Subject: one-colour bench press for shirts

Hello,

We supply small garment printers and want to offer a single-station screen printing press: a shirt-shaped platen and one hinged screen holder, on a stand for an ordinary bench. Our customers print shirts, bags and towels by hand, usually alone. We expect to sell 8,000 a year. It should leave the works at no more than 85 euros.

The screens measure 508 x 610 mm and are held by a 508 mm side. Frames are 20 to 40 mm thick. A screen weighs up to 1.5 kg, and ink and squeegee left in it add 0.7 kg. It must open at least 30 degrees and stay up by itself, loaded like that. Moving it should take no more than 30 N at its front edge. The gap between screen and cloth must be settable from 2 to 3 mm, also over towels 10 mm thick. The hinge should have less than 0.5 mm of side play.

The platen should measure at least 400 x 500 mm overall, neck included, yet slip into a shirt 500 mm wide laid flat. Leave 100 mm free under it and its support for the rest of the garment. Printers want to shift it 100 mm lengthwise and 30 mm to either side. The squeegee presses with up to 100 N and drags with up to 50 N. Anywhere up to the platen's neck, that should not push it more than 2 mm away from the screen.

The press must stand within 500 mm of width and 650 mm of depth, back to the wall; only the platen with its support and the screen may overhang. One person carries it, so 16 kg at most. It is used indoors and wiped with a damp cloth.

The maker is a tube and sheet metal shop. Its largest press gives 315 tonnes.

Regards

---

## What the screen and the squeegee ask for

Two loads size the press.

- **Screen.** With the arm level, the middle of the screen lies about 470 mm from the pivot. Screen, ink and squeegee, 2.2 kg, give 10.1 N m there. Arm and clamp add about 2.4 N m.
- **Squeegee.** With the platen drawn right out, 100 N at its shoulders acts 757 mm ahead of the column: 76 N m, which must pass through arm, beam, column and stand.

## Layout

A rear column carries a short head beam. The platen arm runs forward from the beam's front, and the screen arm is hinged above it. A shirt slides on from the free end, over platen and arm together.

| Choice | Taken | Weighed against it | Why that loses |
|---|---|---|---|
| Holding the screen up | two extension springs | counterweight | The depth limit leaves 138 mm behind the pivot. 12.5 N m needs 9.2 kg there, which breaks the 16 kg limit |
| Stand | two tube legs and a cross member, 2.7 kg | 4 mm base plate, 444 x 548 mm | 7.6 kg |
| Hinge | bushes on a clamped sleeve | M10 bolt in 10.2 mm holes through the 40 mm arm | 0.2 mm of play becomes 3.9 mm either way at the screen's front edge |
| Platen | 12 mm faced MDF, 2.0 kg | aluminium of equal stiffness, 4.2 mm | 2.5 kg, and dearer |

The cost aim settles the platen's material. It also favours stock tube and catalogue fasteners.

## Springs that lose their leverage as the screen comes down

Each spring has 3 mm wire, 22 mm outside diameter and 15 coils, giving 8 N/mm. It runs from a tab behind the clamp, through a turnbuckle, to an ear of the rear spring plate. With the gap set to 2.5 mm:

| Arm | Force each | Distance of its line from the pivot | Lift from both | Needed with ink and squeegee |
|---|---|---|---|---|
| level | 33 mm x 8 = 264 N | 3.7 mm, below it | -2.0 N m | – |
| 35° | 27.5 x 8 = 220 N | 22.5 mm | 9.9 N m | 10.6 N m |
| 60° | 14 x 8 = 112 N | 39.4 mm | 8.8 N m | 6.7 N m |

So the screen lies quietly while it prints and is carried when raised. At 35° a loaded screen is 0.7 N m short, and friction in the hinge makes that up. The turnbuckles adapt the tension to other screens.

The springs pull on the ears 68.5 mm above the beam: 2 x 264 x 68.5 = 36 N m. If only the beam's 60 mm width carried it, a flat 4 mm plate would bear 226 MPa. The spring plate is therefore S355, with crossed ribs pressed above the weld.

## A hinge without side play

The pivot bolt clamps a steel sleeve between two cheeks 60 mm apart. Two plastic bushes in the arm's boss turn on it. A disc spring on each side presses the bushes' flanges with 750 N. That removes the side play and gives about 2.5 N m of friction.

An M8 bolt in the beam stops the arm level. An M6 bolt under a cam on the arm's tail stops the lift, anywhere from 35 to 60 degrees.

## Gripping frames of 20 to 40 mm

The clamp is a channel bent from 4 mm plate, 206 mm long and 54 mm high. Lips, thread collar and pad leave 41 mm open; screwed down, the pad stops 6.5 mm above the lower lip.

At the limit of 30 N on the front edge, plus the screen's weight, each pad needs about 520 N. Turning a knob with 1.4 N m gives 900 N. The channel's back then bends under 1,800 N x 22 mm = 39.6 N m. Beside the slots and tab openings 132 mm of it is left, so it bears about 112 MPa.

Two carriage bolts hold the channel in upright slots with 38 mm of travel. The frame can sit from 13 mm below to 25 mm above the platen's face.

## Carrying and shifting the platen

The platen is 450 x 550 mm. The path round board, arm and lock knobs is 965 mm, against a shirt's 1,000 mm.

The arm is 40 x 40 x 2.5 mm tube. If it ran on to the platen's shoulders, 537 mm from the flange with the platen drawn out 55 mm, it would sink 0.28 mm there under 100 N. A saddle slides along it and is locked by two hand screws through a gib. Two nylon-tipped side screws take up the saddle's side play; over the last 10 mm of travel only the rear one still meets the arm.

For the sideways shift, the arm's flange is bolted through level slots in the front plate. With the platen drawn right out, squeegee and dead weight tip the flange about its lower edge with about 90 N m, so the upper bolt pair pulls with 90 N m / 86 mm = 1,050 N. If the 11 mm strip above the slot took half of that, it would bear about 180 MPa; hence 5 mm S355.

S355 may reach 630 MPa in tension and about 0.8 of that, 504 MPa, in shear. Blanking that plate then takes 1,040 mm of cut x 5 mm x 504 MPa, or 267 tonnes, which the largest press can give.

## Pieces, materials and processes

At 8,000 a year dies pay for the flat pieces.

| Pieces | Material | Process | What it asks of the shape |
|---|---|---|---|
| Legs, cross member, column, both arms | S235 tube | sawn, drilled where needed | stock sizes, square cuts |
| Head beam | S355 tube 60 x 30 x 2.5 | sawn, drilled | same |
| Uprights, lugs, arm plate, flange, cap, cam | S235, 4 mm; flange 5 | blanked | rounded corners, slots wider than the plate |
| Front plate; spring plate | S355, 5 and 4 mm | blanked; ribs pressed in the spring plate | ribs clear of the ears' holes |
| Cheeks, pads | DC01 | stamped | shallow forms |
| Channel, saddle, gib | S235, 4 mm | stamped and bent | one inside radius, 4 mm |
| Bracket | S235, 2.5 mm | blanked, runner pressed | sloping walls |
| Pivot boss; sleeve | S235; 11SMnPb30 | turned | boss reamed after welding |
| Clamp screws | C10C | cold-headed, thread rolled | short head |
| Knobs | PA6 | moulded over the screws | draft, even walls |
| Springs | spring steel | coiled | hooks at both ends |
| Platen | MDF | routed; edge still to be sealed with two-pack varnish | inside corners wider than the cutter |

Bought: bushes, disc springs, turnbuckles, tube plugs, rivet and weld nuts, lock knobs, bolts, nuts, washers and screws. Weldments are powder-coated.

## Order of assembly

1. Weld and coat the stand, the post (column, beam and its plates), the screen arm, the platen arm and the bracket with its saddle. Ream the boss before coating and keep its bore bare. Press in plugs and bushes; set the rivet nuts.
2. Lower the post between the uprights, which leave 0.5 mm each side, and draw them in with two bolts. Fit the stops.
3. Build the hinge on the bench, then bolt its cheeks to the beam.
4. Fit knobs and pads to the channel, bolt it to the arm, and hook on turnbuckles and springs with the head raised.
5. Bolt on the platen arm. Screw the board to its bracket, slide it on and lock it.

## Check against the brief

| Target | Verdict |
|---|---|
| 85 euros | not costed yet, which has to be done before release; MDF, stock tube, dies and catalogue parts serve it |
| Frames 20 to 40 mm | met: 6.5 to 41 mm |
| Opens 30° | met: 35 to 60° |
| Stays up loaded | by calculation; at 35° it relies on friction, to be tested |
| 30 N at the front edge | 17 N m / 0.77 m = 22 N from level without the damper, which may add 8 N at most; to be tested with it |
| Gap 2 to 3 mm, also over 10 mm goods | met: up to 25 mm above the platen |
| Side play under 0.5 mm | met along the hinge. The sleeve's 0.04 mm clearance could still let the front edge swing 0.65 mm either way if pushed; the sleeve must fit the bushes more closely, to be tested |
| Platen 400 x 500, shirt 500 wide | met: 450 x 550 overall, full width for 414 mm; 965 mm round |
| 100 mm free below | met: 119 mm under the lock knobs |
| Shift 100 mm and 30 mm each way | met: 125 mm and 39.5 mm |
| Sinks under 2 mm at 100 N | missed with the platen drawn right out. Drawn out 55 mm, an estimated 1.3 mm at mid-shoulder and 1.8 mm near a front corner, to be tested. Front plate and platen arm must be made stiffer; their sizes, and whether the bracket must follow, have to be worked out for the platen drawn right out and fully to one side, and tested there at the front corner on that side. That will cost weight and perhaps blanking force |
| Drag of 50 N | met once the stand is screwed to the bench through its two lugs, 25 N each. Two lock screws at 900 N hold the platen with 180 N even at a friction of 0.1 |
| 500 x 650 mm | met: 444 x 583 mm |
| 16 kg | 13.9 kg as drawn; damper and stiffer platen support may add 2.1 kg at most, to be weighed |
| 315 tonne press | met for the 5 mm front plate, 267 tonnes; one of 6 mm could take 321, so a thicker one must have its slots and its outline cut in separate strokes |
| Damp cloth | missed as drawn: the board is faced, but its routed edge is bare and would swell. It must be sealed with two-pack varnish. Where that is knocked off the edge can still swell, so the platen is a wearing part |

The stops have no buffers, and without a screen the springs throw the head up, so it must be guided by hand. A hand that slips can be struck, or a face: a damper between beam and print arm must brake the rise. It is to be sized by trial: the empty head, let go at any height, must rise no faster than a hand would lift it, and lifting a loaded screen must still take no more than 30 N.

A knob forced to about 3 N m starts to bend the channel. That stays open: the strongest turn a hand gives this knob has to be measured, and the channel's back made stiffer or the knob smaller if it comes to that.

Trade-offs I accept:
- The platen must be drawn out at least 50 mm to print, or the clamp's lower lip lands on it.
- Stand and column nod by an estimated 1.6 mm more, but take the screen with them.

The model below still has no damper, no seal on the platen's edge, still the sleeve with 0.04 mm clearance, and still the old front plate and platen arm. It must not be released until all four faults are put right.

design.py (build123d, millimetres) builds the pieces and their assembly, and ends with product, the parts list, where each made piece names the folder of its shop programs. Its other words: bodies: what moves as one, the first standing still; joins: how the copies of a body hold; joints: a tree, each at 0 in the pose drawn; after: joints that move first; holds_by: the pair that keeps a setting, or hand, or load; stops: copies that meet at the end of a range; springs: their two ends; order: each copy with the way it comes from, and how far; show: about six seconds of the product at work; comes_out: pulls right out; slack: loose by nature, but captive; carries: the load of its use; yearly: how many are made in a year; spec: the ratings, loads, sizes and flows of such a product. Part 1 of 2:

FILE: design.py
"""Single-station screen printing press: a steel stand, a shirt platen and a sprung screen clamp."""
from math import cos, degrees, radians, sin, sqrt, tan

from build123d import *

# The platen's rear edge lies at y = 0, and the press is symmetric about x = 0.

SHEET, PLATE, THICK = 2.5, 4, 5  # the gauges of the stampings
BEND_R, BEND_K = PLATE, 0.38
TUBE_R = 3
M8, M8_HOLE, M8_PITCH = 8, 9, 1.25
COLLAR_H = 1.5  # drawn M8 collars with formed threads
RIB_H = 2.5
SIDES = (-1, 1)

# Stand; tubes are width, height, wall
LEG, LEG_L, LEG_REAR, STAND_W = (25, 40, 1.5), 540, 188, 444
SQUARE = (40, 40, 2.5)
CROSS_L, COLUMN_Y = STAND_W - 2 * LEG[0], 130
BENCH_X, BENCH_LUG, BENCH_HOLE = 150, 36, 6.6  # lugs behind the cross member take two 6 mm bench screws
VENT = 4  # of welded hollows
UPRIGHT_W, UPRIGHT_H, UPRIGHT_TOE = 52, 166, 38
COLUMN_BOLTS_Z, COLUMN_PLAY = (90, 150), 0.5  # play on each side for two coats of powder and the tube's scatter; the bolts draw it shut
PLUG_HEAD, PLUG_DEEP = 4, 15

# Head beam and its plates
BEAM, BEAM_FRONT, BEAM_L, BEAM_Z = (60, 30, 2.5), 40, 177, 187
BEAM_TOP, BEAM_BOTTOM, BEAM_REAR = BEAM_Z + BEAM[1] / 2, BEAM_Z - BEAM[1] / 2, BEAM_FRONT + BEAM_L
COLUMN_L = BEAM_BOTTOM - SQUARE[1]
FRONT_W, FRONT_H, FRONT_R = 160, 102, 20
SIDE_SLOT_L, SIDE_SLOT_W = 132, 10
FLANGE_W, FLANGE_R = 90, 18
FLANGE_BOLTS = (45, 70)  # across and high
BACK_W, BACK_H, BACK_R, BACK_BOTTOM = 146, 90, 4, 174
EAR_X, EAR_R, EAR_HOLE, EAR_FILLET = 67, 9, 8, 2
X_RIB_L, X_RIB_W, X_RIB_ANGLE, X_RIB_UP, X_RIB_CROTCH = 124, 10, 26, 50, 3

# Hinge
PIVOT_Y, PIVOT_Z = 156, 270
LIFT, LIFT_MAX = 35, 60  # the raised arm's angle as set, and with the up-stop screwed right in
PIVOT_D, PIVOT_L, PIVOT_HOLE = 10, 90, 10.2
CHEEK_W, CHEEK_TOP, CHEEK_FRONT, CHEEK_REAR, CHEEK_BOLTS = 35, 13, 35, 57, 50
CHEEK_HOLE = 8.4  # close holes in cheeks and beam place the pivot
CHEEK_RIB_L, CHEEK_RIB_W, CHEEK_RIB_Y = 58, 11, -50
ARM, ARM_TAIL, ARM_REACH = (40, 25, 2), 37, 155
CAM_AT, CAM_R, CAM_FROM, CAM_TO, CAM_TOP = (23, 25), 39, 27, 62, 11.5  # arc centred behind and above the pivot, and the lifts it spans
SLEEVE_D, SLEEVE_PLAY = 14, 0.04  # the pivot bolt, at 25 N m, clamps the sleeve between the cheeks
BOSS_D, BOSS_PLAY, TURNED_EDGE = 20, 0.2, 0.3
BUSH_OD, BUSH_L, BUSH_FLANGE_D, BUSH_FLANGE = 16, 12, 22, 1
THRUST_ID, THRUST_OD, THRUST_T = 15, 28, 2.5
DISC_ID, DISC_T, DISC_FREE, DISC_FITTED = 14.2, 0.8, 1.8, 1.2  # 750 N on the bushes' flanges: no side play, and 2.5 N m of friction
BOSS_L = BEAM[0] - 2 * (BUSH_FLANGE + 2 * THRUST_T + DISC_FITTED)
UP_STOP_Y, DOWN_STOP_Y = 190, 60
STOP_TURNS = 19  # the down-stop is screwed in; so many turns bring it up to the level arm
RIVET_NUTS = {6: (9, 13, 15.5, 6.5), 8: (11, 16, 18, 8)}  # hole, head, length, thread
RIVET_NUT_HEAD = 1.5

# Screen clamp; heights are counted from the print arm's axis, those of the neck slots and tab roots from the channel's middle
ARM_PLATE_W, ARM_PLATE_TOP, ARM_PLATE_BOTTOM = 108, 18, -44
LIFT_SLOT_W, LIFT_SLOT_TOP, LIFT_SLOT_BOTTOM = 10, 9, -37
CHANNEL_L, CHANNEL_D, CHANNEL_Y, LIP_R = 206, 46, -10, 2
CHANNEL_H = 54
CARRIAGE_X, CARRIAGE_Y, CARRIAGE_L = 40, -8, 20
NECK_SLOT_W, NECK_SLOT_L, NECK_SLOT_Y = 9, 19, -3  # takes the square neck of a DIN 603 M8 bolt
TAB_X, TAB_W, TAB_ROOT, TAB_L, TAB_HOLE, TAB_HOLE_AT = 79, 24, 12, 26, 7, 17.5  # lengths in the flat
RELIEF_W = 4  # round-ended slots beside the tabs' bends
KNOB_X, KNOB_OUT, KNOB_Y, LIP_HOLE = 65, 24, 31, 10
KNOB_D, KNOB_H, KNOB_LOBES, KNOB_WALL, HUB_D, HUB_H, DRAFT = 40, 17, 6, 2.5, 18, 6, 1
SCALLOP_AT, SCALLOP_R, LOBE_R = 26, 9.5, 3.5
STUD_L, STUD_WIRE = 40, 7.2
STUD_HEX, STUD_HEX_Z, STUD_HEX_H = 12, 8, 6.5
HUB_RECESS = STUD_HEX_Z - KNOB_WALL  # the thread runs up to its floor
SPIGOT_D, SPIGOT_L, RIVET_D, RIVET_H = 5, 2.2, 7.5, 1.2
SPIGOT_BLANK = SPIGOT_L + RIVET_H * (RIVET_D / SPIGOT_D) ** 2
PAD_D, PAD_T, PAD_CROWN_D, PAD_CROWN_H, PAD_HOLE = 25, 2, 10, 1.5, 5.3

# Counterbalance; turnbuckle sizes are counted from the middle of its hook
SPRING_D, SPRING_WIRE, SPRING_COILS, SPRING_FREE = 22, 3, 15, 80  # holds up a 1.5 kg screen with ink and squeegee
HOOK_ARCH = 0.4  # of the spring's hook across the tab
HOOK_R, HOOK_WIRE, HOOK_WRAP, EYE_R, EYE_AT = 6, 4.5, 255, 6, 92
BUCKLE_FROM, BUCKLE_L, BUCKLE_W, BUCKLE_T, BUCKLE_BOSS, BUCKLE_THREAD, BUCKLE_GAP = 16, 60, 14, 7, 9, 5, 6  # it closes before the spring's loops are overloaded

# Platen
PLATEN_W, PLATEN_L, PLATEN_T, PLATEN_Z, PLATEN_EDGE = 450, 550, 12, 225, 1
PLATEN_HALF = [(PLATEN_W / 2, 0, 10), (PLATEN_W / 2, -452, 45), (48, -482, 75), (39, -PLATEN_L, 5)]  # x, y, radius
MARK_DEEP, MARK_MARGIN = 0.1, 20  # hairlines that centre the shirt, scored in the facing and filled flush with two-pack ink
PLATEN_ARM_L, PLATEN_ARM_Z = 450, 185
BRACKET_W, BRACKET_L, BRACKET_Y, BRACKET_NOSE = 240, 380, -290, (55, 50)  # the nose's half width and length
RUNNER_W, RUNNER_L, RUNNER_R, BRACKET_PILOT = 70, 350, 12, 6
RUNNER_H = PLATEN_Z - PLATEN_T - SHEET - PLATEN_ARM_Z - SQUARE[1] / 2
BOARD_SCREWS = [(x, y) for x in (-105, 105) for y in (-125, 25, 175)]
SCREW_HEAD, SCREW_HOLE, PILOT_D, PILOT_DEEP = 8, 4.4, 2.8, 10
SADDLE_L, SADDLE_Y, SADDLE_PLAY, LOCK_SCREWS = 140, -200, 0.8, 80
SIDE_SCREWS, SIDE_SCREW = 110, (6, 8, 3, 1.6)  # thread, length and nylon tip; they hold the saddle's far wall to the arm
GIB_W, GIB_ROOM, GIB_END_PLAY = 38, 8, 2  # the gib spreads the lock screws' force to the arm's side walls
SADDLE_W = SQUARE[0] + 2 * (SADDLE_PLAY + PLATE)
SADDLE_H = SQUARE[1] + GIB_ROOM + 2 * PLATE
GIB_L, GIB_H = SADDLE_L + 2 * (GIB_END_PLAY + PLATE), GIB_ROOM + 2 * PLATE
LOCK_D, LOCK_H, LOCK_HUB, LOCK_HUB_H, LOCK_STUD = 40, 26, 14, 13, 16  # star knob DIN 6336
LOCK_INSERT, LOCK_INSERT_L = 9, 15

# Fasteners
BOLTS = {"Column bolt": (8, 60), "Cheek bolt": (8, 80), "Flange bolt": (8, 25), "Up stop": (6, 45), "Down stop": (8, 70)}
WASHER_T, PIVOT_WASHER_T = 1.6, 2
WELD_NUT_AF, WELD_NUT_H, WELD_NUT_HOLE, WELD_NUT_COLLAR = 14, 6.5, 10.5, 0.9  # DIN 929 M8
HEXAGONS = {6: (10, 4, 5.2), 8: (13, 5.3, 6.8), 10: (16, 6.4, 8.4)}  # across flats, bolt head, nut
UP, DOWN = (Align.CENTER, Align.CENTER, Align.MIN), (Align.CENTER, Align.CENTER, Align.MAX)


def mirrored(half):
    return half + [(-x, y, r) for x, y, r in reversed(half)]


def oblong(width, low, high, radius):
    return mirrored([(width / 2, low, radius), (width / 2, high, radius)])


# Outlines of the stampings: corners as x, y, radius
FRONT_OUTLINE = oblong(FRONT_W, -FRONT_H / 2, FRONT_H / 2, FRONT_R)
FLANGE_OUTLINE = oblong(FLANGE_W, -FRONT_H / 2, FRONT_H / 2, FLANGE_R)
ARM_PLATE_OUTLINE = oblong(ARM_PLATE_W, ARM_PLATE_BOTTOM, ARM_PLATE_TOP, 3)
LIFT_SLOT = oblong(LIFT_SLOT_W, LIFT_SLOT_BOTTOM, LIFT_SLOT_TOP, 1)
NECK_SLOT = oblong(NECK_SLOT_W, NECK_SLOT_Y - NECK_SLOT_L / 2, NECK_SLOT_Y + NECK_SLOT_L / 2, 1.5)
CAP_OUTLINE, CAP_VENT = oblong(ARM[0], -ARM[1] / 2, ARM[1] / 2, TUBE_R), (11, 0)
LUG_OUTLINE = oblong(BENCH_LUG, -BENCH_LUG / 2, BENCH_LUG / 2, 3)
BRACKET_OUTLINE = mirrored([(BRACKET_W / 2, -BRACKET_L / 2, 10), (BRACKET_W / 2, BRACKET_L / 2 - BRACKET_NOSE[1], 20), (BRACKET_NOSE[0], BRACKET_L / 2, 20)])
UPRIGHT_OUTLINE = [(-UPRIGHT_TOE, 0, 3), (-SQUARE[0] / 2, 0, 2), (-SQUARE[0] / 2, SQUARE[1], 2), (UPRIGHT_W / 2, SQUARE[1], 2),
                   (UPRIGHT_W / 2, UPRIGHT_H, 5), (-UPRIGHT_W / 2, UPRIGHT_H, 5), (-UPRIGHT_W / 2, 90, 20), (-UPRIGHT_TOE, 50, 20)]
FLANGE_HOLES = [(i * FLANGE_BOLTS[0] / 2, k * FLANGE_BOLTS[1] / 2) for k in (1, -1) for i in SIDES]
CHEEK_HOLES = [(s * CHEEK_BOLTS / 2, BEAM_Z - PIVOT_Z) for s in SIDES]


def cheek_outline(side):
    """About the pivot; the foot runs back along the beam."""
    top, bottom, half = BEAM_TOP - PIVOT_Z, BEAM_BOTTOM - PIVOT_Z, CHEEK_W / 2
    corners = [(-CHEEK_FRONT, bottom, 3), (CHEEK_REAR, bottom, 2), (CHEEK_REAR, top, 2), (half, top, 6), (half, -20, 40),
               (10.5, CHEEK_TOP, 12.5), (-10.5, CHEEK_TOP, 12.5), (-half, -20, 40), (-half, -57, 20), (-CHEEK_FRONT, -73, 15)]
    return [(side * x, y, r) for x, y, r in corners]


def cam_outline():
    """x runs back from the pivot. The arc bears on the middle of the up-stop's head at every setting."""
    low, high = radians(CAM_FROM), radians(CAM_TO)
    middle, out = (low + high) / 2, CAM_R / cos((high - low) / 2)
    x, y = CAM_AT[0] + out * sin(middle), CAM_AT[1] - out * cos(middle)
    return [(ARM_TAIL, y - (x - ARM_TAIL) * tan(low), 1.5), (x, y, CAM_R), (x + (CAM_TOP - y) / tan(high), CAM_TOP, 2.5), (ARM_TAIL, CAM_TOP, 2)]


def outline(corners):
    with BuildSketch() as shape:
        Polygon(*[c[:2] for c in corners], align=None)
        for x, y, r in corners:
            fillet(shape.vertices().sort_by_distance((x, y, 0))[0], r)
    face = shape.face()
    return face if face.normal_at().Z > 0 else -face


def blank(corners, thickness, holes=(), d=M8_HOLE):
    with BuildPart() as plate:
        extrude(outline(corners), thickness)
        for at in holes:
            with Locations(at):
                Hole(d / 2)
    return plate.part


def tube(section, length):
    width, height, wall = section
    with BuildPart() as bar:
        with BuildSketch():
            RectangleRounded(width, height, TUBE_R)
            RectangleRounded(width - 2 * wall, height - 2 * wall, TUBE_R - wall, mode=Mode.SUBTRACT)
        extrude(amount=length)
    return bar.part


def ring(bore, outside, height):
    with BuildPart() as washer:
        Cylinder(outside / 2, height, align=UP)
        Hole(bore / 2)
    return washer.part


def bump(length, width, height, radius=None):
    """An emboss along y with 45 degree walls, standing on z = 0; without a corner radius its ends are round."""
    with BuildPart() as form:
        with BuildSketch():
            RectangleRounded(width, length, radius) if radius else SlotOverall(length, width, rotation=90)
        extrude(amount=height, taper=45)
    return form.part


def u_section(width, depth, thickness, radius):
    """A bent U with its back on y = 0."""
    with BuildSketch() as u:
        Rectangle(width, depth, align=(Align.CENTER, Align.MIN))
        fillet(u.vertices().group_by(Axis.Y)[0], radius + thickness)
        with Locations((0, thickness)):
            RectangleRounded(width - 2 * thickness, 2 * depth, radius, align=(Align.CENTER, Align.MIN), mode=Mode.SUBTRACT)
    return u.sketch


# ---------------------------------------------------------------- stand and head
def make_leg():
    return tube(LEG, LEG_L)


def make_cross_member():
    with BuildPart() as member:
        add(tube(SQUARE, CROSS_L))
        with Locations(Plane.ZX.shift_origin((0, 0, CROSS_L / 2))):
            Cylinder(VENT / 2, SQUARE[1], align=DOWN, mode=Mode.SUBTRACT)
    return member.part


def make_bench_lug():
    return blank(LUG_OUTLINE, PLATE, [(0, 0)], BENCH_HOLE)


def make_upright():
    return blank(UPRIGHT_OUTLINE, PLATE, [(0, z) for z in COLUMN_BOLTS_Z])


def make_column():
    with BuildPart() as column:
        add(tube(SQUARE, COLUMN_L))
        with Locations(*[Plane.YZ.shift_origin((0, 0, z - SQUARE[1])) for z in COLUMN_BOLTS_Z]):
            Hole(M8_HOLE / 2)
    return column.part


def make_beam():
    """z runs forward from the spring plate."""
    with BuildPart() as beam:
        add(tube(BEAM, BEAM_L))
        with Locations(*[Plane.YZ.shift_origin((0, 0, BEAM_REAR - PIVOT_Y + x)) for x, _ in CHEEK_HOLES]):
            Hole(CHEEK_HOLE / 2)
        with Locations(Plane.ZX.shift_origin((0, 0, BEAM_REAR - DOWN_STOP_Y))):
            Hole(RIVET_NUTS[8][0] / 2)
        with Locations(Plane.ZX.shift_origin((0, 0, BEAM_REAR - UP_STOP_Y))):
            Cylinder(RIVET_NUTS[6][0] / 2, BEAM[1], align=UP, mode=Mode.SUBTRACT)
    return beam.part


def make_front_plate():
    with BuildPart() as plate:
        add(blank(FRONT_OUTLINE, THICK))
        with BuildSketch():
            with GridLocations(0, FLANGE_BOLTS[1], 1, 2):
                SlotOverall(SIDE_SLOT_L, SIDE_SLOT_W)
        extrude(amount=THICK, mode=Mode.SUBTRACT)
    return plate.part


def x_rib(skin):
    """The crossed ribs on z = skin: the groove for a skin of 0, its back for one of PLATE."""
    grow = skin * tan(radians(22.5))
    with BuildPart() as rib:
        for height, inset in ((0, -grow), (RIB_H, RIB_H - grow)):
            with BuildSketch(Plane.XY.offset(skin + height)) as cross:
                with Locations((0, X_RIB_UP)):
                    for s in SIDES:
                        SlotOverall(X_RIB_L - 2 * inset, X_RIB_W - 2 * inset, rotation=s * X_RIB_ANGLE)
                fillet(cross.vertices().sort_by_distance((0, X_RIB_UP, 0))[:4], X_RIB_CROTCH + inset)
        loft(ruled=True)
    return rib.part


def make_spring_plate():
    with BuildPart() as plate:
        with BuildSketch() as shape:
            RectangleRounded(BACK_W, BACK_H, BACK_R, align=(Align.CENTER, Align.MIN))
            with Locations(*[(s * EAR_X, BACK_H) for s in SIDES]):
                Circle(EAR_R)
                Circle(EAR_HOLE / 2, mode=Mode.SUBTRACT)
            fillet([v for v in shape.vertices() if v.Y > BACK_H / 2 and (abs(v.X) < EAR_X - EAR_HOLE or v.Y < BACK_H - 1)], EAR_FILLET)
        extrude(amount=PLATE)
        add(x_rib(PLATE))
        add(x_rib(0), mode=Mode.SUBTRACT)
    return plate.part


def make_cheek(side):
    rib = Pos(0, CHEEK_RIB_Y) * bump(CHEEK_RIB_L, CHEEK_RIB_W, RIB_H)
    with BuildPart() as cheek:
        add(blank(cheek_outline(side), SHEET, CHEEK_HOLES, CHEEK_HOLE))
        Hole(PIVOT_HOLE / 2)
        add(Pos(0, 0, SHEET) * rib)
        add(rib, mode=Mode.SUBTRACT)
    return cheek.part


def make_left_cheek():
    return make_cheek(-1)


def make_right_cheek():
    return make_cheek(1)


# ---------------------------------------------------------------- print arm and screen clamp
def make_print_arm():
    """The pivot is the x axis."""
    with BuildPart() as arm:
        add(Pos(0, 0, PLATE - ARM_TAIL) * tube(ARM, ARM_TAIL - PLATE + ARM_REACH))
        with Locations(Plane.YZ):
            Hole(BOSS_D / 2)
    return arm.part


def turned_ring(bore, outside, length):
    with BuildPart() as piece:
        add(ring(bore, outside, length))
        chamfer(piece.edges().filter_by(GeomType.CIRCLE).group_by(SortBy.RADIUS)[-1], TURNED_EDGE)
    return piece.part


def make_pivot_boss():
    """Its bore is reamed H7 for the bushes after welding."""
    return turned_ring(BUSH_OD, BOSS_D - BOSS_PLAY, BOSS_L)


def make_pivot_sleeve():
    return turned_ring(PIVOT_HOLE, SLEEVE_D - SLEEVE_PLAY, BEAM[0])


def make_tail_cap():
    return blank(CAP_OUTLINE, PLATE, [CAP_VENT], VENT)


def make_stop_cam():
    return blank(cam_outline(), PLATE)


def make_arm_plate():
    with BuildPart() as plate:
        add(blank(ARM_PLATE_OUTLINE, PLATE))
        for s in SIDES:
            extrude(Pos(s * CARRIAGE_X, 0) * outline(LIFT_SLOT), PLATE, mode=Mode.SUBTRACT)
    return plate.part


TAB_BEND = radians(90) * (BEND_R + BEND_K * PLATE)
TAB_Y = TAB_ROOT - BEND_R - PLATE / 2  # middle plane of a bent tab
RELIEFS = [(s * TAB_X + k * TAB_W / 2, TAB_ROOT - TAB_BEND / 2) for s in SIDES for k in SIDES]
TAB_HOLE_Z = -BEND_R - (TAB_HOLE_AT - TAB_BEND)


def spring_tab():
    """Lanced out of the channel's back and bent to the rear."""
    with BuildPart() as tab:
        with BuildSketch(Plane.YZ):
            with Locations((TAB_ROOT, -BEND_R)):
                Circle(BEND_R + PLATE)
                Circle(BEND_R, mode=Mode.SUBTRACT)
                Rectangle(TAB_L, TAB_L, align=(Align.MAX, Align.MIN), mode=Mode.INTERSECT)
        extrude(amount=(TAB_W - RELIEF_W) / 2, both=True)
        with BuildSketch(Plane((0, TAB_Y, -BEND_R), (1, 0, 0), (0, -1, 0))):
            add(tab_outline(TAB_L - TAB_BEND))
            with Locations((0, TAB_BEND - TAB_HOLE_AT)):
                Circle(TAB_HOLE / 2, mode=Mode.SUBTRACT)
            with GridLocations(TAB_W, 0, 2, 1):
                Circle(RELIEF_W / 2, mode=Mode.SUBTRACT)
        extrude(amount=PLATE / 2, both=True)
    return tab.part


def tab_outline(length):
    with BuildSketch() as tongue:
        SlotOverall(2 * length, TAB_W, rotation=90)
        split(bisect_by=Plane.XZ)
    return tongue.sketch


def make_channel():
    """The back lies on z = 0 and the lips point along z. It opens 41, for screen frames up to 40 thick."""
    with BuildPart() as channel:
        with BuildSketch(Plane.YZ):
            add(u_section(CHANNEL_H, CHANNEL_D, PLATE, BEND_R))
        extrude(amount=CHANNEL_L / 2, both=True)
        fillet(channel.edges().filter_by(Axis.Y).group_by(Axis.Z)[-1], LIP_R)
        with BuildSketch():
            with GridLocations(2 * CARRIAGE_X, 0, 2, 1):
                add(outline(NECK_SLOT))
            with Locations(*[(s * TAB_X, TAB_ROOT) for s in SIDES]):
                add(tab_outline(TAB_L))
            with Locations(*RELIEFS):
                SlotCenterToCenter(TAB_BEND, RELIEF_W, rotation=90)
        extrude(amount=PLATE, mode=Mode.SUBTRACT)
        with GridLocations(2 * TAB_X, 0, 2, 1):
            add(spring_tab())
        for s in SIDES:
            with Locations(Plane.XZ.shift_origin((s * KNOB_X, 0, KNOB_OUT))):
                with Locations((0, 0, -CHANNEL_H / 2)):
                    Cylinder((M8 + PLATE) / 2, PLATE + COLLAR_H, align=UP)
                Hole(M8 / 2)
                Cylinder(LIP_HOLE / 2, CHANNEL_H, align=UP, mode=Mode.SUBTRACT)
    return channel.part


def clamp_screw_blank():
    """As headed and rolled, before its spigot is riveted. The knob's hub stands on z = 0."""
    with BuildPart() as screw:
        with BuildSketch(Plane.XY.offset(STUD_HEX_Z)):
            RegularPolygon(STUD_HEX / 2, 6, major_radius=False)
        extrude(amount=STUD_HEX_H)
        Cylinder(STUD_WIRE / 2, STUD_HEX_Z, align=UP)
        with Locations((0, 0, HUB_RECESS)):
            Cylinder(M8 / 2, HUB_RECESS + STUD_L, align=DOWN)
        Cylinder(SPIGOT_D / 2, STUD_L + SPIGOT_BLANK, align=DOWN)
    return screw.part


def make_clamp_screw():
    with BuildPart() as screw:
        add(clamp_screw_blank())
        split(bisect_by=Plane.XY.offset(-STUD_L - SPIGOT_L))
        with Locations((0, 0, -STUD_L - SPIGOT_L)):
            Cylinder(RIVET_D / 2, RIVET_H, align=DOWN)  # spun over so that the pad still turns
    return screw.part


def star(inset, height):
    """The knob's lobed grip with its draft, on z = HUB_H."""
    with BuildPart() as grip:
        for z, less in ((0, inset), (height, inset + height * tan(radians(DRAFT)))):
            with BuildSketch(Plane.XY.offset(HUB_H + z)) as lobes:
                Circle(KNOB_D / 2 - less)
                with PolarLocations(SCALLOP_AT, KNOB_LOBES):
                    Circle(SCALLOP_R + less, mode=Mode.SUBTRACT)
                fillet(lobes.vertices(), LOBE_R - less)
        loft(ruled=True)
    return grip.part


def make_knob():
    with BuildPart() as knob:
        add(star(0, KNOB_H - HUB_H))
        fillet(knob.faces().sort_by(Axis.Z)[-1].edges(), 1.5)
        add(star(KNOB_WALL, KNOB_H - HUB_H - KNOB_WALL), mode=Mode.SUBTRACT)  # cored from below
        Cone(HUB_D / 2, HUB_D / 2 + KNOB_H * tan(radians(DRAFT)), KNOB_H - KNOB_WALL, align=UP)
        fillet(knob.faces().sort_by(Axis.Z)[0].edges(), 1)
        Cone(HUB_D / 2 - KNOB_WALL, HUB_D / 2 - KNOB_WALL - 0.2, HUB_RECESS, align=UP, mode=Mode.SUBTRACT)
        fillet(knob.edges().filter_by_position(Axis.Z, KNOB_H - KNOB_WALL - 0.1, KNOB_H - KNOB_WALL + 0.1), 0.7)
        add(clamp_screw_blank(), mode=Mode.SUBTRACT)
    return knob.part


def make_pad():
    with BuildPart() as pad:
        Cylinder(PAD_D / 2, PAD_T, align=UP)
        with Locations((0, 0, PAD_T)):
            Cone(PAD_CROWN_D / 2 + PAD_CROWN_H, PAD_CROWN_D / 2, PAD_CROWN_H, align=UP)
        Cone(PAD_CROWN_D / 2 + PAD_CROWN_H, PAD_CROWN_D / 2, PAD_CROWN_H, align=UP, mode=Mode.SUBTRACT)
        Hole(PAD_HOLE / 2)
    return pad.part


# ---------------------------------------------------------------- platen
def make_flange():
    return blank(FLANGE_OUTLINE, THICK, FLANGE_HOLES)


def make_platen_arm():
    return tube(SQUARE, PLATEN_ARM_L)


def runner(skin):
    """The bracket's pressed runner on z = skin: its hollow for a skin of 0, its back for one of SHEET."""
    grow = skin * tan(radians(22.5))
    return Pos(0, 0, skin) * bump(RUNNER_L + 2 * grow, RUNNER_W + 2 * grow, RUNNER_H, RUNNER_R + grow)


def make_bracket():
    """Upside down: the board lies against z = 0, and the runner rides on the whole width of the platen arm."""
    with BuildPart() as bracket:
        add(blank(BRACKET_OUTLINE, SHEET))
        add(runner(SHEET))
        add(runner(0), mode=Mode.SUBTRACT)
        with Locations(*[(x, -y, SHEET) for x, y in BOARD_SCREWS]):
            CounterSinkHole(SCREW_HOLE / 2, SCREW_HEAD / 2, counter_sink_angle=90)
        with GridLocations(BRACKET_W / 2, 0, 2, 1):
            Hole(BRACKET_PILOT / 2)  # for the die's pilots
    return bracket.part


def make_saddle():
    with BuildPart() as saddle:
        with BuildSketch(Plane.YZ):
            add(u_section(SADDLE_W, SADDLE_H, PLATE, PLATE))
        extrude(amount=SADDLE_L / 2, both=True)
        with GridLocations(LOCK_SCREWS, 0, 2, 1):
            Hole(WELD_NUT_HOLE / 2)
        with Locations(*[Plane.XZ.shift_origin((s * SIDE_SCREWS / 2, 0, SADDLE_H - SQUARE[1] / 2)) for s in SIDES]):
            Cylinder(SIDE_SCREW[0] / 2, SADDLE_W, align=UP, mode=Mode.SUBTRACT)
    return saddle.part


def make_gib():
    """Its ends hook over the ends of the saddle."""
    with BuildPart() as gib:
        with BuildSketch(Plane.YZ):
            add(u_section(GIB_L, GIB_H, PLATE, PLATE))
        extrude(amount=GIB_W / 2, both=True)
        Hole(BRACKET_PILOT / 2)  # for the die's pilots
    return gib.part


MARKS = [((0, -MARK_MARGIN), (0, MARK_MARGIN - PLATEN_L)),
         ((MARK_MARGIN - PLATEN_W / 2, -PLATEN_L / 2), (PLATEN_W / 2 - MARK_MARGIN, -PLATEN_L / 2))]


def make_platen():
    """White-faced board; the printing face is z = 0."""
    with BuildPart() as platen:
        extrude(outline(mirrored(PLATEN_HALF)), -PLATEN_T)
        chamfer(platen.faces().sort_by(Axis.Z)[-1].edges(), PLATEN_EDGE)
        for start, end in MARKS:
            run = Vector(end) - Vector(start)
            with BuildSketch(Plane(start, (0, 0, 1), run)):
                Rectangle(MARK_DEEP * sqrt(2), MARK_DEEP * sqrt(2), rotation=45)
            extrude(amount=run.length, mode=Mode.SUBTRACT)
        with Locations(*[(x, BRACKET_Y + y, -PLATEN_T) for x, y in BOARD_SCREWS]):
            Cylinder(PILOT_D / 2, PILOT_DEEP, align=UP, mode=Mode.SUBTRACT)
    return platen.part


# ---------------------------------------------------------------- counterbalance
HEAD = Location((0, PIVOT_Y, PIVOT_Z), (90 - LIFT, 0, 0))  # z along the print arm
CHANNEL = HEAD * Pos(0, CHANNEL_Y, ARM_REACH + PLATE)
EAR_WEB = EAR_R - EAR_HOLE / 2


def anchor(side):
    """Middle of the turnbuckle's hook, drawn up against the web of the ear."""
    nest = sqrt((HOOK_R - HOOK_WIRE / 2) ** 2 - (EAR_WEB / 2) ** 2)
    return Vector(side * EAR_X, BEAM_REAR + PLATE - nest, BACK_BOTTOM + BACK_H + EAR_R - EAR_WEB / 2)


def tab_end(side):
    """Where the spring's wire lies in the tab's hole; the curved hook bears on the hole's edges."""
    return (CHANNEL * Pos(side * TAB_X, TAB_Y, TAB_HOLE_Z - (TAB_HOLE - SPRING_WIRE) / 2 + HOOK_ARCH)).position


def pull_line(side):
    """z points from the ear to the tab, y upward."""
    way = tab_end(side) - anchor(side)
    return Location(Plane(anchor(side), Vector(0, 0, 1).cross(way), way))


SPRING_FROM = EYE_AT + EYE_R - (HOOK_WIRE + SPRING_WIRE) / 2
SPRING_L = (tab_end(1) - anchor(1)).length - SPRING_FROM


def make_spring():
    return ring(SPRING_D - 2 * SPRING_WIRE, SPRING_D, SPRING_L)


# ---------------------------------------------------------------- bought parts
BUCKLE_MID = BUCKLE_FROM + BUCKLE_L / 2


def make_turnbuckle_body():
    with BuildPart() as body:
        with BuildSketch(Plane.YZ):
            RectangleRounded(BUCKLE_W, BUCKLE_L, BUCKLE_W / 3)
        extrude(amount=BUCKLE_T / 2, both=True)
        Cylinder(BUCKLE_BOSS / 2, BUCKLE_L)
        with BuildSketch(Plane.YZ):
            RectangleRounded(BUCKLE_BOSS - 1, BUCKLE_L - 2 * BUCKLE_BOSS, 2)
        extrude(amount=BUCKLE_BOSS, both=True, mode=Mode.SUBTRACT)
        Hole(BUCKLE_THREAD / 2)
    return body.part


def make_turnbuckle_hook():
    rise = radians(30)  # where the neck's bend, of the same radius, runs into the loop
    neck = 2 * HOOK_R * cos(rise)
    with BuildPart() as hook:
        with BuildLine(Plane.YZ) as path:
            TangentArc((0, neck), (HOOK_R * sin(rise), HOOK_R * cos(rise)), tangent=(0, -1))
            CenterArc((0, 0), HOOK_R, 90 - degrees(rise), -HOOK_WRAP)
        with BuildSketch(Plane.XY.offset(neck)):
            Circle(HOOK_WIRE / 2)
        sweep(path=path.line)
        with Locations((0, 0, neck)):
            Cylinder(BUCKLE_THREAD / 2, BUCKLE_MID - BUCKLE_GAP / 2 - neck, align=UP)
    return hook.part


def make_turnbuckle_eye():
    with BuildPart() as eye:
        Torus(EYE_R, HOOK_WIRE / 2, rotation=(90, 0, 0))
        with Locations((0, 0, -EYE_R)):
            Cylinder(HOOK_WIRE / 2 - 0.2, HOOK_WIRE, align=DOWN)
        with Locations((0, 0, -EYE_R - HOOK_WIRE)):
            Cylinder(BUCKLE_THREAD / 2, EYE_AT - EYE_R - HOOK_WIRE - BUCKLE_MID - BUCKLE_GAP / 2, align=DOWN)
    return eye.part


def hexagon(flats, height):
    with BuildPart() as prism:
        with BuildSketch():
            RegularPolygon(flats / 2, 6, major_radius=False)
        extrude(amount=height)
        Cone(0.48 * flats + height * sqrt(3), 0.48 * flats, height, align=UP, mode=Mode.INTERSECT)
    return prism.part


def make_bolt(d, length):
    with BuildPart() as bolt:
        add(hexagon(*HEXAGONS[d][:2]))
        Cylinder(d / 2, length, align=DOWN)
        chamfer(bolt.edges().sort_by(Axis.Z)[0], 0.6)
    return bolt.part


def make_nut(d, nylon=0, flange=0):
    flats, _, height = HEXAGONS[d]
    with BuildPart() as nut:
        add(hexagon(flats, d if flange else height))
        if nylon:
            with Locations((0, 0, height)):
                Cone(0.47 * flats, 0.4 * flats, nylon, align=UP)
        if flange:
            Cylinder(flange / 2, 1.2, align=UP)
            with Locations((0, 0, 1.2)):
                Cone(flange / 2, flats / 2, 1.1, align=UP)
        Hole(d / 2)
    return nut.part


def make_weld_nut():
    with BuildPart() as nut:
        add(hexagon(WELD_NUT_AF, WELD_NUT_H))
        Cylinder(WELD_NUT_HOLE / 2 - 0.05, WELD_NUT_COLLAR, align=DOWN)  # centres it in its hole
        Hole(M8 / 2)
    return nut.part


def make_lock_knob():
    with BuildPart() as knob:
        with BuildSketch(Plane.XY.offset(LOCK_HUB_H)) as lobes:
            Circle(LOCK_D / 2)
            with PolarLocations(0.56 * LOCK_D, 7):
                Circle(0.15 * LOCK_D, mode=Mode.SUBTRACT)
            fillet(lobes.vertices(), 0.06 * LOCK_D)
        extrude(amount=LOCK_H - LOCK_HUB_H)
        fillet(knob.faces().sort_by(Axis.Z)[-1].edges(), 1.2)
        Cylinder(LOCK_HUB / 2, LOCK_HUB_H, align=UP)
        Cylinder(LOCK_INSERT / 2, LOCK_INSERT_L, align=UP, mode=Mode.SUBTRACT)
    return knob.part


def make_lock_screw():
    with BuildPart() as screw:
        Cylinder(LOCK_INSERT / 2, LOCK_INSERT_L, align=UP)
        Cylinder(M8 / 2, LOCK_STUD, align=DOWN)
        chamfer(screw.edges().sort_by(Axis.Z)[0], 0.75)
    return screw.part


def make_side_screw():
    d, length, tip, tip_out = SIDE_SCREW
    with BuildPart() as screw:
        Cylinder(tip / 2, tip_out, align=UP)
        with Locations((0, 0, length)):
            Cylinder(d / 2, length - tip_out, align=DOWN)
        with BuildSketch(Plane.XY.offset(length)):
            RegularPolygon(d / 4, 6, major_radius=False)
        extrude(amount=-3.5, mode=Mode.SUBTRACT)
    return screw.part


def make_carriage_bolt():
    """DIN 603 M8 x 20."""
    head, crown = 20, 4.5
    dome = (head**2 / 4 + crown**2) / (2 * crown)
    with BuildPart() as bolt:
        with Locations((0, 0, crown - dome)):
            Sphere(dome)
        split(bisect_by=Plane.XY)
        Box(M8, M8, 5, align=DOWN)
        Cylinder(M8 / 2, CARRIAGE_L, align=DOWN)
    return bolt.part


def make_wood_screw():
    with BuildPart() as screw:
        with BuildSketch(Plane.XZ):
            Polygon((0, 0), (0, -12), (0.15, -12), (2, -7.2), (2, -2), (SCREW_HEAD / 2, 0), align=None)
        revolve(axis=Axis.Z)
    return screw.part


def make_rivet_nut(d):
    hole, head, length, thread = RIVET_NUTS[d]
    with BuildPart() as nut:
        Cylinder(head / 2, RIVET_NUT_HEAD, align=UP)
        Cylinder(hole / 2, length - RIVET_NUT_HEAD, align=DOWN)  # as set: it fills its hole
        Hole(d / 2)
        with Locations((0, 0, RIVET_NUT_HEAD - length + thread)):
            Cylinder(d / 2 + 0.5, length, align=UP, mode=Mode.SUBTRACT)
    return nut.part


def make_bush():
    with BuildPart() as bush:
        Cylinder(BUSH_FLANGE_D / 2, BUSH_FLANGE, align=UP)
        Cylinder(BUSH_OD / 2, BUSH_L - BUSH_FLANGE, align=DOWN)
        Hole(SLEEVE_D / 2)
    return bush.part


def make_disc_spring():
    """Unloaded, about its middle."""
    top = DISC_FREE / 2
    with BuildPart() as disc:
        with BuildSketch(Plane.XZ):
            Polygon((THRUST_OD / 2, -top), (THRUST_OD / 2, DISC_T - top), (DISC_ID / 2, top), (DISC_ID / 2, top - DISC_T), align=None)
        revolve(axis=Axis.Z)
    return disc.part


def make_plug(section):
    width, height, wall = section
    with BuildPart() as plug:
        with BuildSketch():
            RectangleRounded(width, height, TUBE_R)
        extrude(amount=PLUG_HEAD)
        fillet(plug.faces().sort_by(Axis.Z)[-1].edges(), 1)
        with BuildSketch():
            Rectangle(width - 2 * wall - 2.4, height - 2 * wall - 2.4)
            offset(amount=-1.6, mode=Mode.SUBTRACT)
        extrude(amount=-PLUG_DEEP)
        with BuildSketch(*[Plane.XY.offset(-k * PLUG_DEEP / 4) for k in (1, 2, 3)]):  # ribs
            RectangleRounded(width - 2 * wall, height - 2 * wall, TUBE_R - wall)
            Rectangle(width - 2 * wall - 4, height - 2 * wall - 4, mode=Mode.SUBTRACT)
        extrude(amount=-1)
    return plug.part


# ---------------------------------------------------------------- places
def forward(x, y, z):
    return Location((x, y, z), (90, 0, 0))


def rearward(x, y, z):
    return Location((x, y, z), (90, 180, 0))


def outward(side, x, y, z):
    return Location(Plane((side * x, y, z), (0, side, 0), (side, 0, 0)))


def cam_low(lift):
    """Height of the stop cam's lowest point."""
    return PIVOT_Z - CAM_AT[0] * sin(radians(lift)) + CAM_AT[1] * cos(radians(lift)) - CAM_R

LEG_X, CHEEK_X, UPRIGHT_X = (STAND_W - LEG[0]) / 2, BEAM[0] / 2 + SHEET, SQUARE[0] / 2 + COLUMN_PLAY + PLATE
THRUST_X = (BOSS_L / 2 + BUSH_FLANGE, BEAM[0] / 2 - THRUST_T)
FLANGE_Y = BEAM_FRONT - 2 * THICK  # its front face
BOARD_Z = PLATEN_Z - PLATEN_T
SADDLE_Z = BOARD_Z - SHEET - RUNNER_H - SADDLE_H
GIB_Z = PLATEN_ARM_Z - SQUARE[1] / 2
LOCKS_Y = [SADDLE_Y + s * LOCK_SCREWS / 2 for s in SIDES]
UP_STOP_Z = cam_low(LIFT)
DOWN_STOP_Z = PIVOT_Z - ARM[1] / 2 - STOP_TURNS * M8_PITCH
KNOBS = [HEAD * Location((s * KNOB_X, KNOB_Y, ARM_REACH + PLATE + KNOB_OUT), (-90, 0, 0)) for s in SIDES]
CARRIAGES = [HEAD * Pos(s * CARRIAGE_X, CARRIAGE_Y, ARM_REACH) for s in SIDES]
FLANGE_SPOTS = [(x, PLATEN_ARM_Z + z) for x, z in FLANGE_HOLES]
FLIP, TURN = Rot(180, 0, 0), Rot(0, 0, 90)

if __name__ == "__main__":
    leg, upright, leg_plug = make_leg(), make_upright(), make_plug(LEG)
    knob, clamp_screw, pad, spring = make_knob(), make_clamp_screw(), make_pad(), make_spring()
    wide_washer, pivot_washer, flange_nut = ring(8.4, 21, WASHER_T), ring(10.5, 24, PIVOT_WASHER_T), make_nut(M8, flange=17.9)
    bolt = {name: make_bolt(*size) for name, size in BOLTS.items()}
    assembly = Compound(children=[
        outward(1, -CROSS_L / 2, COLUMN_Y, SQUARE[1] / 2) * make_cross_member(),  # Cross member-1
        *[forward(s * LEG_X, LEG_REAR, LEG[1] / 2) * leg for s in SIDES],  # Leg
        *[forward(s * LEG_X, LEG_REAR - LEG_L, LEG[1] / 2) * leg_plug for s in SIDES],  # Leg plug
        *[rearward(s * LEG_X, LEG_REAR, LEG[1] / 2) * leg_plug for s in SIDES],  # Leg plug
        *[Pos(s * BENCH_X, COLUMN_Y + (SQUARE[0] + BENCH_LUG) / 2) * make_bench_lug() for s in SIDES],  # Bench lug
        *[outward(1, x, COLUMN_Y, 0) * upright for x in (-UPRIGHT_X, UPRIGHT_X - PLATE)],  # Upright
        Pos(0, COLUMN_Y, SQUARE[1]) * make_column(),  # Column-1
        *[outward(-1, UPRIGHT_X, COLUMN_Y, z) * bolt["Column bolt"] for z in COLUMN_BOLTS_Z],  # Column bolt
        *[outward(1, UPRIGHT_X, COLUMN_Y, z) * flange_nut for z in COLUMN_BOLTS_Z],  # Flange nut
        forward(0, BEAM_REAR, BEAM_Z) * make_beam(),  # Beam-1
        forward(0, BEAM_FRONT, PLATEN_ARM_Z) * make_front_plate(),  # Front plate-1
        rearward(0, BEAM_REAR, BACK_BOTTOM) * make_spring_plate(),  # Spring plate-1
        outward(-1, BEAM[0] / 2, PIVOT_Y, PIVOT_Z) * make_left_cheek(),  # Left cheek-1
        outward(1, BEAM[0] / 2, PIVOT_Y, PIVOT_Z) * make_right_cheek(),  # Right cheek-1
        *[outward(-1, CHEEK_X, PIVOT_Y + x, BEAM_Z) * TURN * bolt["Cheek bolt"] for x, _ in CHEEK_HOLES],  # Cheek bolt
        *[outward(1, CHEEK_X, PIVOT_Y + x, BEAM_Z) * flange_nut for x, _ in CHEEK_HOLES],  # Flange nut
        Pos(0, UP_STOP_Y, BEAM_TOP) * make_rivet_nut(6),  # Rivet nut M6-1
        Pos(0, UP_STOP_Y, BEAM_TOP + RIVET_NUT_HEAD) * make_nut(6),  # Jam nut M6-1
        Pos(0, UP_STOP_Y, UP_STOP_Z - HEXAGONS[6][1]) * TURN * bolt["Up stop"],  # Up stop-1
        Pos(0, DOWN_STOP_Y, BEAM_TOP) * make_rivet_nut(8),  # Rivet nut M8-1
        Pos(0, DOWN_STOP_Y, BEAM_TOP + RIVET_NUT_HEAD) * make_nut(8),  # Jam nut M8-1
        Pos(0, DOWN_STOP_Y, DOWN_STOP_Z - HEXAGONS[8][1]) * bolt["Down stop"],  # Down stop-1
        outward(1, CHEEK_X + PIVOT_WASHER_T, PIVOT_Y, PIVOT_Z) * make_bolt(PIVOT_D, PIVOT_L),  # Pivot bolt-1
        *[outward(s, CHEEK_X, PIVOT_Y, PIVOT_Z) * pivot_washer for s in SIDES],  # Pivot washer
        outward(-1, CHEEK_X + PIVOT_WASHER_T, PIVOT_Y, PIVOT_Z) * make_nut(10, nylon=3),  # Pivot nut-1
        outward(1, -BEAM[0] / 2, PIVOT_Y, PIVOT_Z) * make_pivot_sleeve(),  # Pivot sleeve-1
        *[outward(s, x, PIVOT_Y, PIVOT_Z) * ring(THRUST_ID, THRUST_OD, THRUST_T) for x in THRUST_X for s in SIDES],  # Thrust washer
        *[outward(s, THRUST_X[1] - DISC_FITTED / 2, PIVOT_Y, PIVOT_Z) * make_disc_spring() for s in SIDES],  # Disc spring
        *[outward(s, BOSS_L / 2, PIVOT_Y, PIVOT_Z) * make_bush() for s in SIDES],  # Bush
        outward(1, -BOSS_L / 2, PIVOT_Y, PIVOT_Z) * make_pivot_boss(),  # Pivot boss-1
        HEAD * make_print_arm(),  # Print arm-1
        HEAD * Pos(0, 0, -ARM_TAIL) * make_tail_cap(),  # Tail cap-1
        HEAD * Location((-PLATE / 2, 0, 0), (0, 90, 0)) * make_stop_cam(),  # Stop cam-1
        HEAD * Pos(0, 0, ARM_REACH) * make_arm_plate(),  # Arm plate-1
        CHANNEL * make_channel(),  # Channel-1
        *[at * Pos(0, 0, 2 * PLATE) * make_carriage_bolt() for at in CARRIAGES],  # Carriage bolt
        *[at * FLIP * wide_washer for at in CARRIAGES],  # Wide washer
        *[at * FLIP * Pos(0, 0, WASHER_T) * flange_nut for at in CARRIAGES],  # Flange nut
        *[at * knob for at in KNOBS],  # Knob
        *[at * clamp_screw for at in KNOBS],  # Clamp screw
        *[at * Pos(0, 0, -STUD_L - PAD_T - PAD_CROWN_H) * pad for at in KNOBS],  # Pad
        *[pull_line(s) * make_turnbuckle_hook() for s in SIDES],  # Turnbuckle hook
        *[pull_line(s) * Pos(0, 0, BUCKLE_MID) * make_turnbuckle_body() for s in SIDES],  # Turnbuckle body
        *[pull_line(s) * Pos(0, 0, EYE_AT) * make_turnbuckle_eye() for s in SIDES],  # Turnbuckle eye
        *[pull_line(s) * Pos(0, 0, SPRING_FROM) * TURN * spring for s in SIDES],  # Spring
        forward(0, FLANGE_Y + THICK, PLATEN_ARM_Z) * make_flange(),  # Flange-1
        forward(0, FLANGE_Y, PLATEN_ARM_Z) * make_platen_arm(),  # Platen arm-1
        forward(0, FLANGE_Y - PLATEN_ARM_L, PLATEN_ARM_Z) * make_plug(SQUARE),  # Arm plug-1
        *[rearward(x, BEAM_FRONT + WASHER_T, z) * bolt["Flange bolt"] for x, z in FLANGE_SPOTS],  # Flange bolt
        *[rearward(x, BEAM_FRONT, z) * wide_washer for x, z in FLANGE_SPOTS],  # Wide washer
        *[forward(x, FLANGE_Y, z) * wide_washer for x, z in FLANGE_SPOTS],  # Wide washer
        *[forward(x, FLANGE_Y - WASHER_T, z) * flange_nut for x, z in FLANGE_SPOTS],  # Flange nut
        Pos(0, BRACKET_Y, BOARD_Z) * FLIP * make_bracket(),  # Bracket-1
        Pos(SADDLE_PLAY, SADDLE_Y, SADDLE_Z) * TURN * make_saddle(),  # Saddle-1
        *[Pos(SADDLE_PLAY, y, SADDLE_Z + PLATE) * make_weld_nut() for y in LOCKS_Y],  # Weld nut
        *[outward(1, SQUARE[0] / 2, SADDLE_Y + s * SIDE_SCREWS / 2, PLATEN_ARM_Z) * make_side_screw() for s in SIDES],  # Side screw
        Pos(SADDLE_PLAY, SADDLE_Y, GIB_Z) * FLIP * make_gib(),  # Gib-1
        *[Pos(SADDLE_PLAY, y, GIB_Z - PLATE - LOCK_STUD) * FLIP * make_lock_screw() for y in LOCKS_Y],  # Lock screw
        *[Pos(SADDLE_PLAY, y, GIB_Z - PLATE - LOCK_STUD) * FLIP * make_lock_knob() for y in LOCKS_Y],  # Lock knob
        *[Pos(x, BRACKET_Y + y, BOARD_Z - SHEET) * FLIP * make_wood_screw() for x, y in BOARD_SCREWS],  # Board screw
        Pos(0, 0, PLATEN_Z) * make_platen(),  # Platen-1
    ])

BLUE = "#14579e paint"
S355, STAR_KNOB = "structural steel S355", "star knob 40, M8x16 stud, DIN 6336"
TURNBUCKLE = "hook and eye turnbuckle M5, forged, 50 kg"
ALONG_ARM, ARM_UP = (0, -cos(radians(LIFT)), sin(radians(LIFT))), (0, sin(radians(LIFT)), cos(radians(LIFT)))
X, Y, Z, NEG_X, NEG_Y, NEG_Z = (1, 0, 0), (0, 1, 0), (0, 0, 1), (-1, 0, 0), (0, -1, 0), (0, 0, -1)
STOP_SET = 360 * STOP_TURNS
STOP_IN = (BEAM_TOP + RIVET_NUT_HEAD + HEXAGONS[8][2] + HEXAGONS[8][1] - DOWN_STOP_Z) / M8_PITCH * 360  # its head meets the jam nut
UP_SET = 360 * (cam_low(LIFT_MAX) - UP_STOP_Z)
UP_IN = 360 * (BEAM_BOTTOM + BEAM[2] + BOLTS["Up stop"][1] + HEXAGONS[6][1] - UP_STOP_Z)  # its tip meets the beam's floor
KNOB_SHUT = (CHANNEL_Y + CHANNEL_H / 2 - KNOB_Y) / M8_PITCH * 360  # the hub meets the upper lip
KNOB_OPEN = KNOB_SHUT + (STUD_L - PLATE - COLLAR_H) / M8_PITCH * 360  # the pad meets the collar
GAP_SET, REACH_SET = -9.5, 55  # clamp and platen as set for a screen gap of 2.5
HOOK_UP, HOOK_DOWN, HOOK_HIGH = 3, 27, -15  # where the springs then draw the turnbuckles
HOOK_SWING = [-23, 32]  # over the whole of lift and height
SIDE_TRAVEL = (SIDE_SLOT_L - FLANGE_BOLTS[0] - 8) / 2


def made(folder, material="mild steel S235", finish=BLUE, **more):
    return {"folder": folder, "material": material, "finish": finish, **more}


def bought(name, grams, material="zinc steel", finish="zinc steel", **more):
    return {"bought": name, "material": material, "finish": finish, "grams": grams, **more}


def thread(male, d, pitch, start, end):
    return {"male": male, "d": d, "pitch": pitch, "from": start, "to": end}


def rivet_nut(d, pitch, grams):
    end = RIVET_NUT_HEAD - RIVET_NUTS[d][2]
    return bought(f"blind rivet nut M{d}, flat head, sheet 0.5-3, steel", grams, threads=[thread(False, d, pitch, (0, 0, end + RIVET_NUTS[d][3]), (0, 0, end))])


def copies(name, *numbers):
    return [f"{name}-{n}" for n in numbers]


def put(names, way=None, travel=0, **more):
    return {"put": names, **({"from": way, "travel": travel} if way else {}), **more}


def back(way):
    return tuple(-v for v in way)


def turnbuckle(n):
    return [f"Turnbuckle {part}-{n}" for part in ("hook", "body", "eye")]


def lock(n):
    return [f"Lock {part}-{n}" for part in ("screw", "knob")]


def thrust(n, way):
    return [put([name], way, 20) for name in (f"Thrust washer-{n}", f"Disc spring-{n}", f"Thrust washer-{n + 2}")]


product = {
    "name": "Single-station screen printing press",
    "yearly": 8000,
    "pieces": {
        "Leg": made("leg"), "Cross member": made("cross_member"), "Upright": made("upright"),
        "Column": made("column"), "Beam": made("beam", S355), "Front plate": made("front_plate", S355),
        "Bench lug": made("bench_lug"), "Spring plate": made("spring_plate", S355),
        "Left cheek": made("left_cheek", "steel DC01"), "Right cheek": made("right_cheek", "steel DC01"),
        "Print arm": made("print_arm"), "Tail cap": made("tail_cap"), "Arm plate": made("arm_plate"),
        "Stop cam": made("stop_cam"), "Pivot boss": made("pivot_boss"),
        "Pivot sleeve": made("pivot_sleeve", "free-cutting steel 11SMnPb30", "zinc steel"),
        "Channel": made("channel", threads=[thread(False, 8, M8_PITCH, (s * KNOB_X, CHANNEL_H / 2, KNOB_OUT), (s * KNOB_X, CHANNEL_H / 2 - PLATE - COLLAR_H, KNOB_OUT)) for s in SIDES]),
        "Clamp screw": made("clamp_screw", "cold-heading steel C10C", "zinc steel", set=True, threads=[thread(True, 8, M8_PITCH, (0, 0, -STUD_L), (0, 0, HUB_RECESS))]),
        "Knob": made("knob", "PA6", "black plastic"),
        "Pad": made("pad", "steel DC01", "zinc steel"),
        "Spring": made("spring", "spring steel", "zinc steel"),  # its coils stand a little open as fitted
        "Flange": made("flange"), "Platen arm": made("platen_arm"),
        "Bracket": made("bracket"), "Gib": made("gib", finish="zinc steel"),
        "Saddle": made("saddle", threads=[thread(False, 6, 1, *[(s * SIDE_SCREWS / 2, y - SADDLE_W / 2, SADDLE_H - SQUARE[1] / 2) for y in (0, PLATE)]) for s in SIDES]),
        "Platen": made("platen", "MDF", "#f4f0fa plastic"),  # melamine on the faces only, the edge is bare
        "Leg plug": bought("ribbed tube plug 40 x 25", 6, "polyethylene", "black plastic"),
        "Arm plug": bought("ribbed tube plug 40 x 40", 9, "polyethylene", "black plastic"),
        **{name: {"bought": f"ISO4017 M{d}x{length}"} for name, (d, length) in BOLTS.items()},
        "Weld nut": bought("hexagon weld nut DIN 929 M8, unplated", 6, "mild steel", BLUE, threads=[thread(False, M8, M8_PITCH, (0, 0, -WELD_NUT_COLLAR), (0, 0, WELD_NUT_H))]),
        "Side screw": bought("set screw with nylon tip M6 x 8, socket 3", 0.9, "steel, 45H", "black steel", threads=[thread(True, 6, 1, (0, 0, SIDE_SCREW[3]), (0, 0, SIDE_SCREW[1]))]),
        "Lock knob": bought(STAR_KNOB, 16.5, "pa6, glass-filled", "black plastic"),
        "Lock screw": bought(STAR_KNOB, 12.3, threads=[thread(True, M8, M8_PITCH, (0, 0, 0), (0, 0, -LOCK_STUD))]),
        "Jam nut M6": {"bought": "ISO4032 M6"}, "Jam nut M8": {"bought": "ISO4032 M8"},
        "Pivot nut": {"bought": "ISO7040 M10"}, "Board screw": {"bought": "WOOD 4x12"},
        "Pivot bolt": bought("hexagon bolt ISO 4014 M10 x 90, class 8.8", 66, threads=[thread(True, 10, 1.5, (0, 0, -PIVOT_L), (0, 0, 26 - PIVOT_L))]),
        "Flange nut": bought("flange nut M8, class 8, zinc plated, DIN 6923", 7.9, threads=[thread(False, 8, M8_PITCH, (0, 0, 0), (0, 0, 8))]),
        "Carriage bolt": bought("carriage bolt M8 x 20, DIN 603, class 4.6, zinc plated", 13.3, threads=[thread(True, 8, M8_PITCH, (0, 0, -CARRIAGE_L), (0, 0, -6.25))]),
        "Wide washer": bought("washer BS 4320 form C M8, 21 x 1.6", 3.7),
        "Pivot washer": bought("washer BS 4320 form C M10, 24 x 2", 5.7),
        "Rivet nut M6": rivet_nut(6, 1, 4.3), "Rivet nut M8": rivet_nut(8, M8_PITCH, 6.7),
        "Bush": bought("flanged plain bush 14 x 16 x 12, flange 22, plastic", 1.1, "filled pa6 with solid lubricant", "dark grey plastic"),
        "Thrust washer": {"bought": "ISO7089 M14"},
        "Disc spring": bought("disc spring DIN 2093 C, 28 x 14.2 x 0.8, 800 N", 2.9, "spring steel 51CrV4", "phosphated, dark grey", flexible=True),
        "Turnbuckle hook": bought(TURNBUCKLE, 10), "Turnbuckle body": bought(TURNBUCKLE, 22), "Turnbuckle eye": bought(TURNBUCKLE, 10),
    },
    "bodies": {
        "stand": ["Cross member-1"],
        "down stop": ["Down stop-1"],
        "up stop": ["Up stop-1"],
        "print arm": ["Print arm-1", "Tail cap-1", "Stop cam-1", "Arm plate-1", "Pivot boss-1", *copies("Bush", 1, 2)],
        "clamp": ["Channel-1", *copies("Carriage bolt", 1, 2), *copies("Wide washer", 1, 2), *copies("Flange nut", 5, 6), *copies("Spring", 1, 2)],
        **{f"knob {n}": [f"Knob-{n}", f"Clamp screw-{n}", f"Pad-{n}"] for n in (1, 2)},
        **{f"turnbuckle {n}": turnbuckle(n) for n in (1, 2)},
        "platen arm": ["Flange-1", "Platen arm-1", "Arm plug-1", *copies("Flange bolt", 1, 2, 3, 4), *copies("Wide washer", *range(3, 11)), *copies("Flange nut", 7, 8, 9, 10)],
        "platen": ["Platen-1", "Bracket-1", "Saddle-1", "Gib-1", *copies("Weld nut", 1, 2), *lock(1), *lock(2),
                   *copies("Side screw", 1, 2), *copies("Board screw", *range(1, 7))],
    },
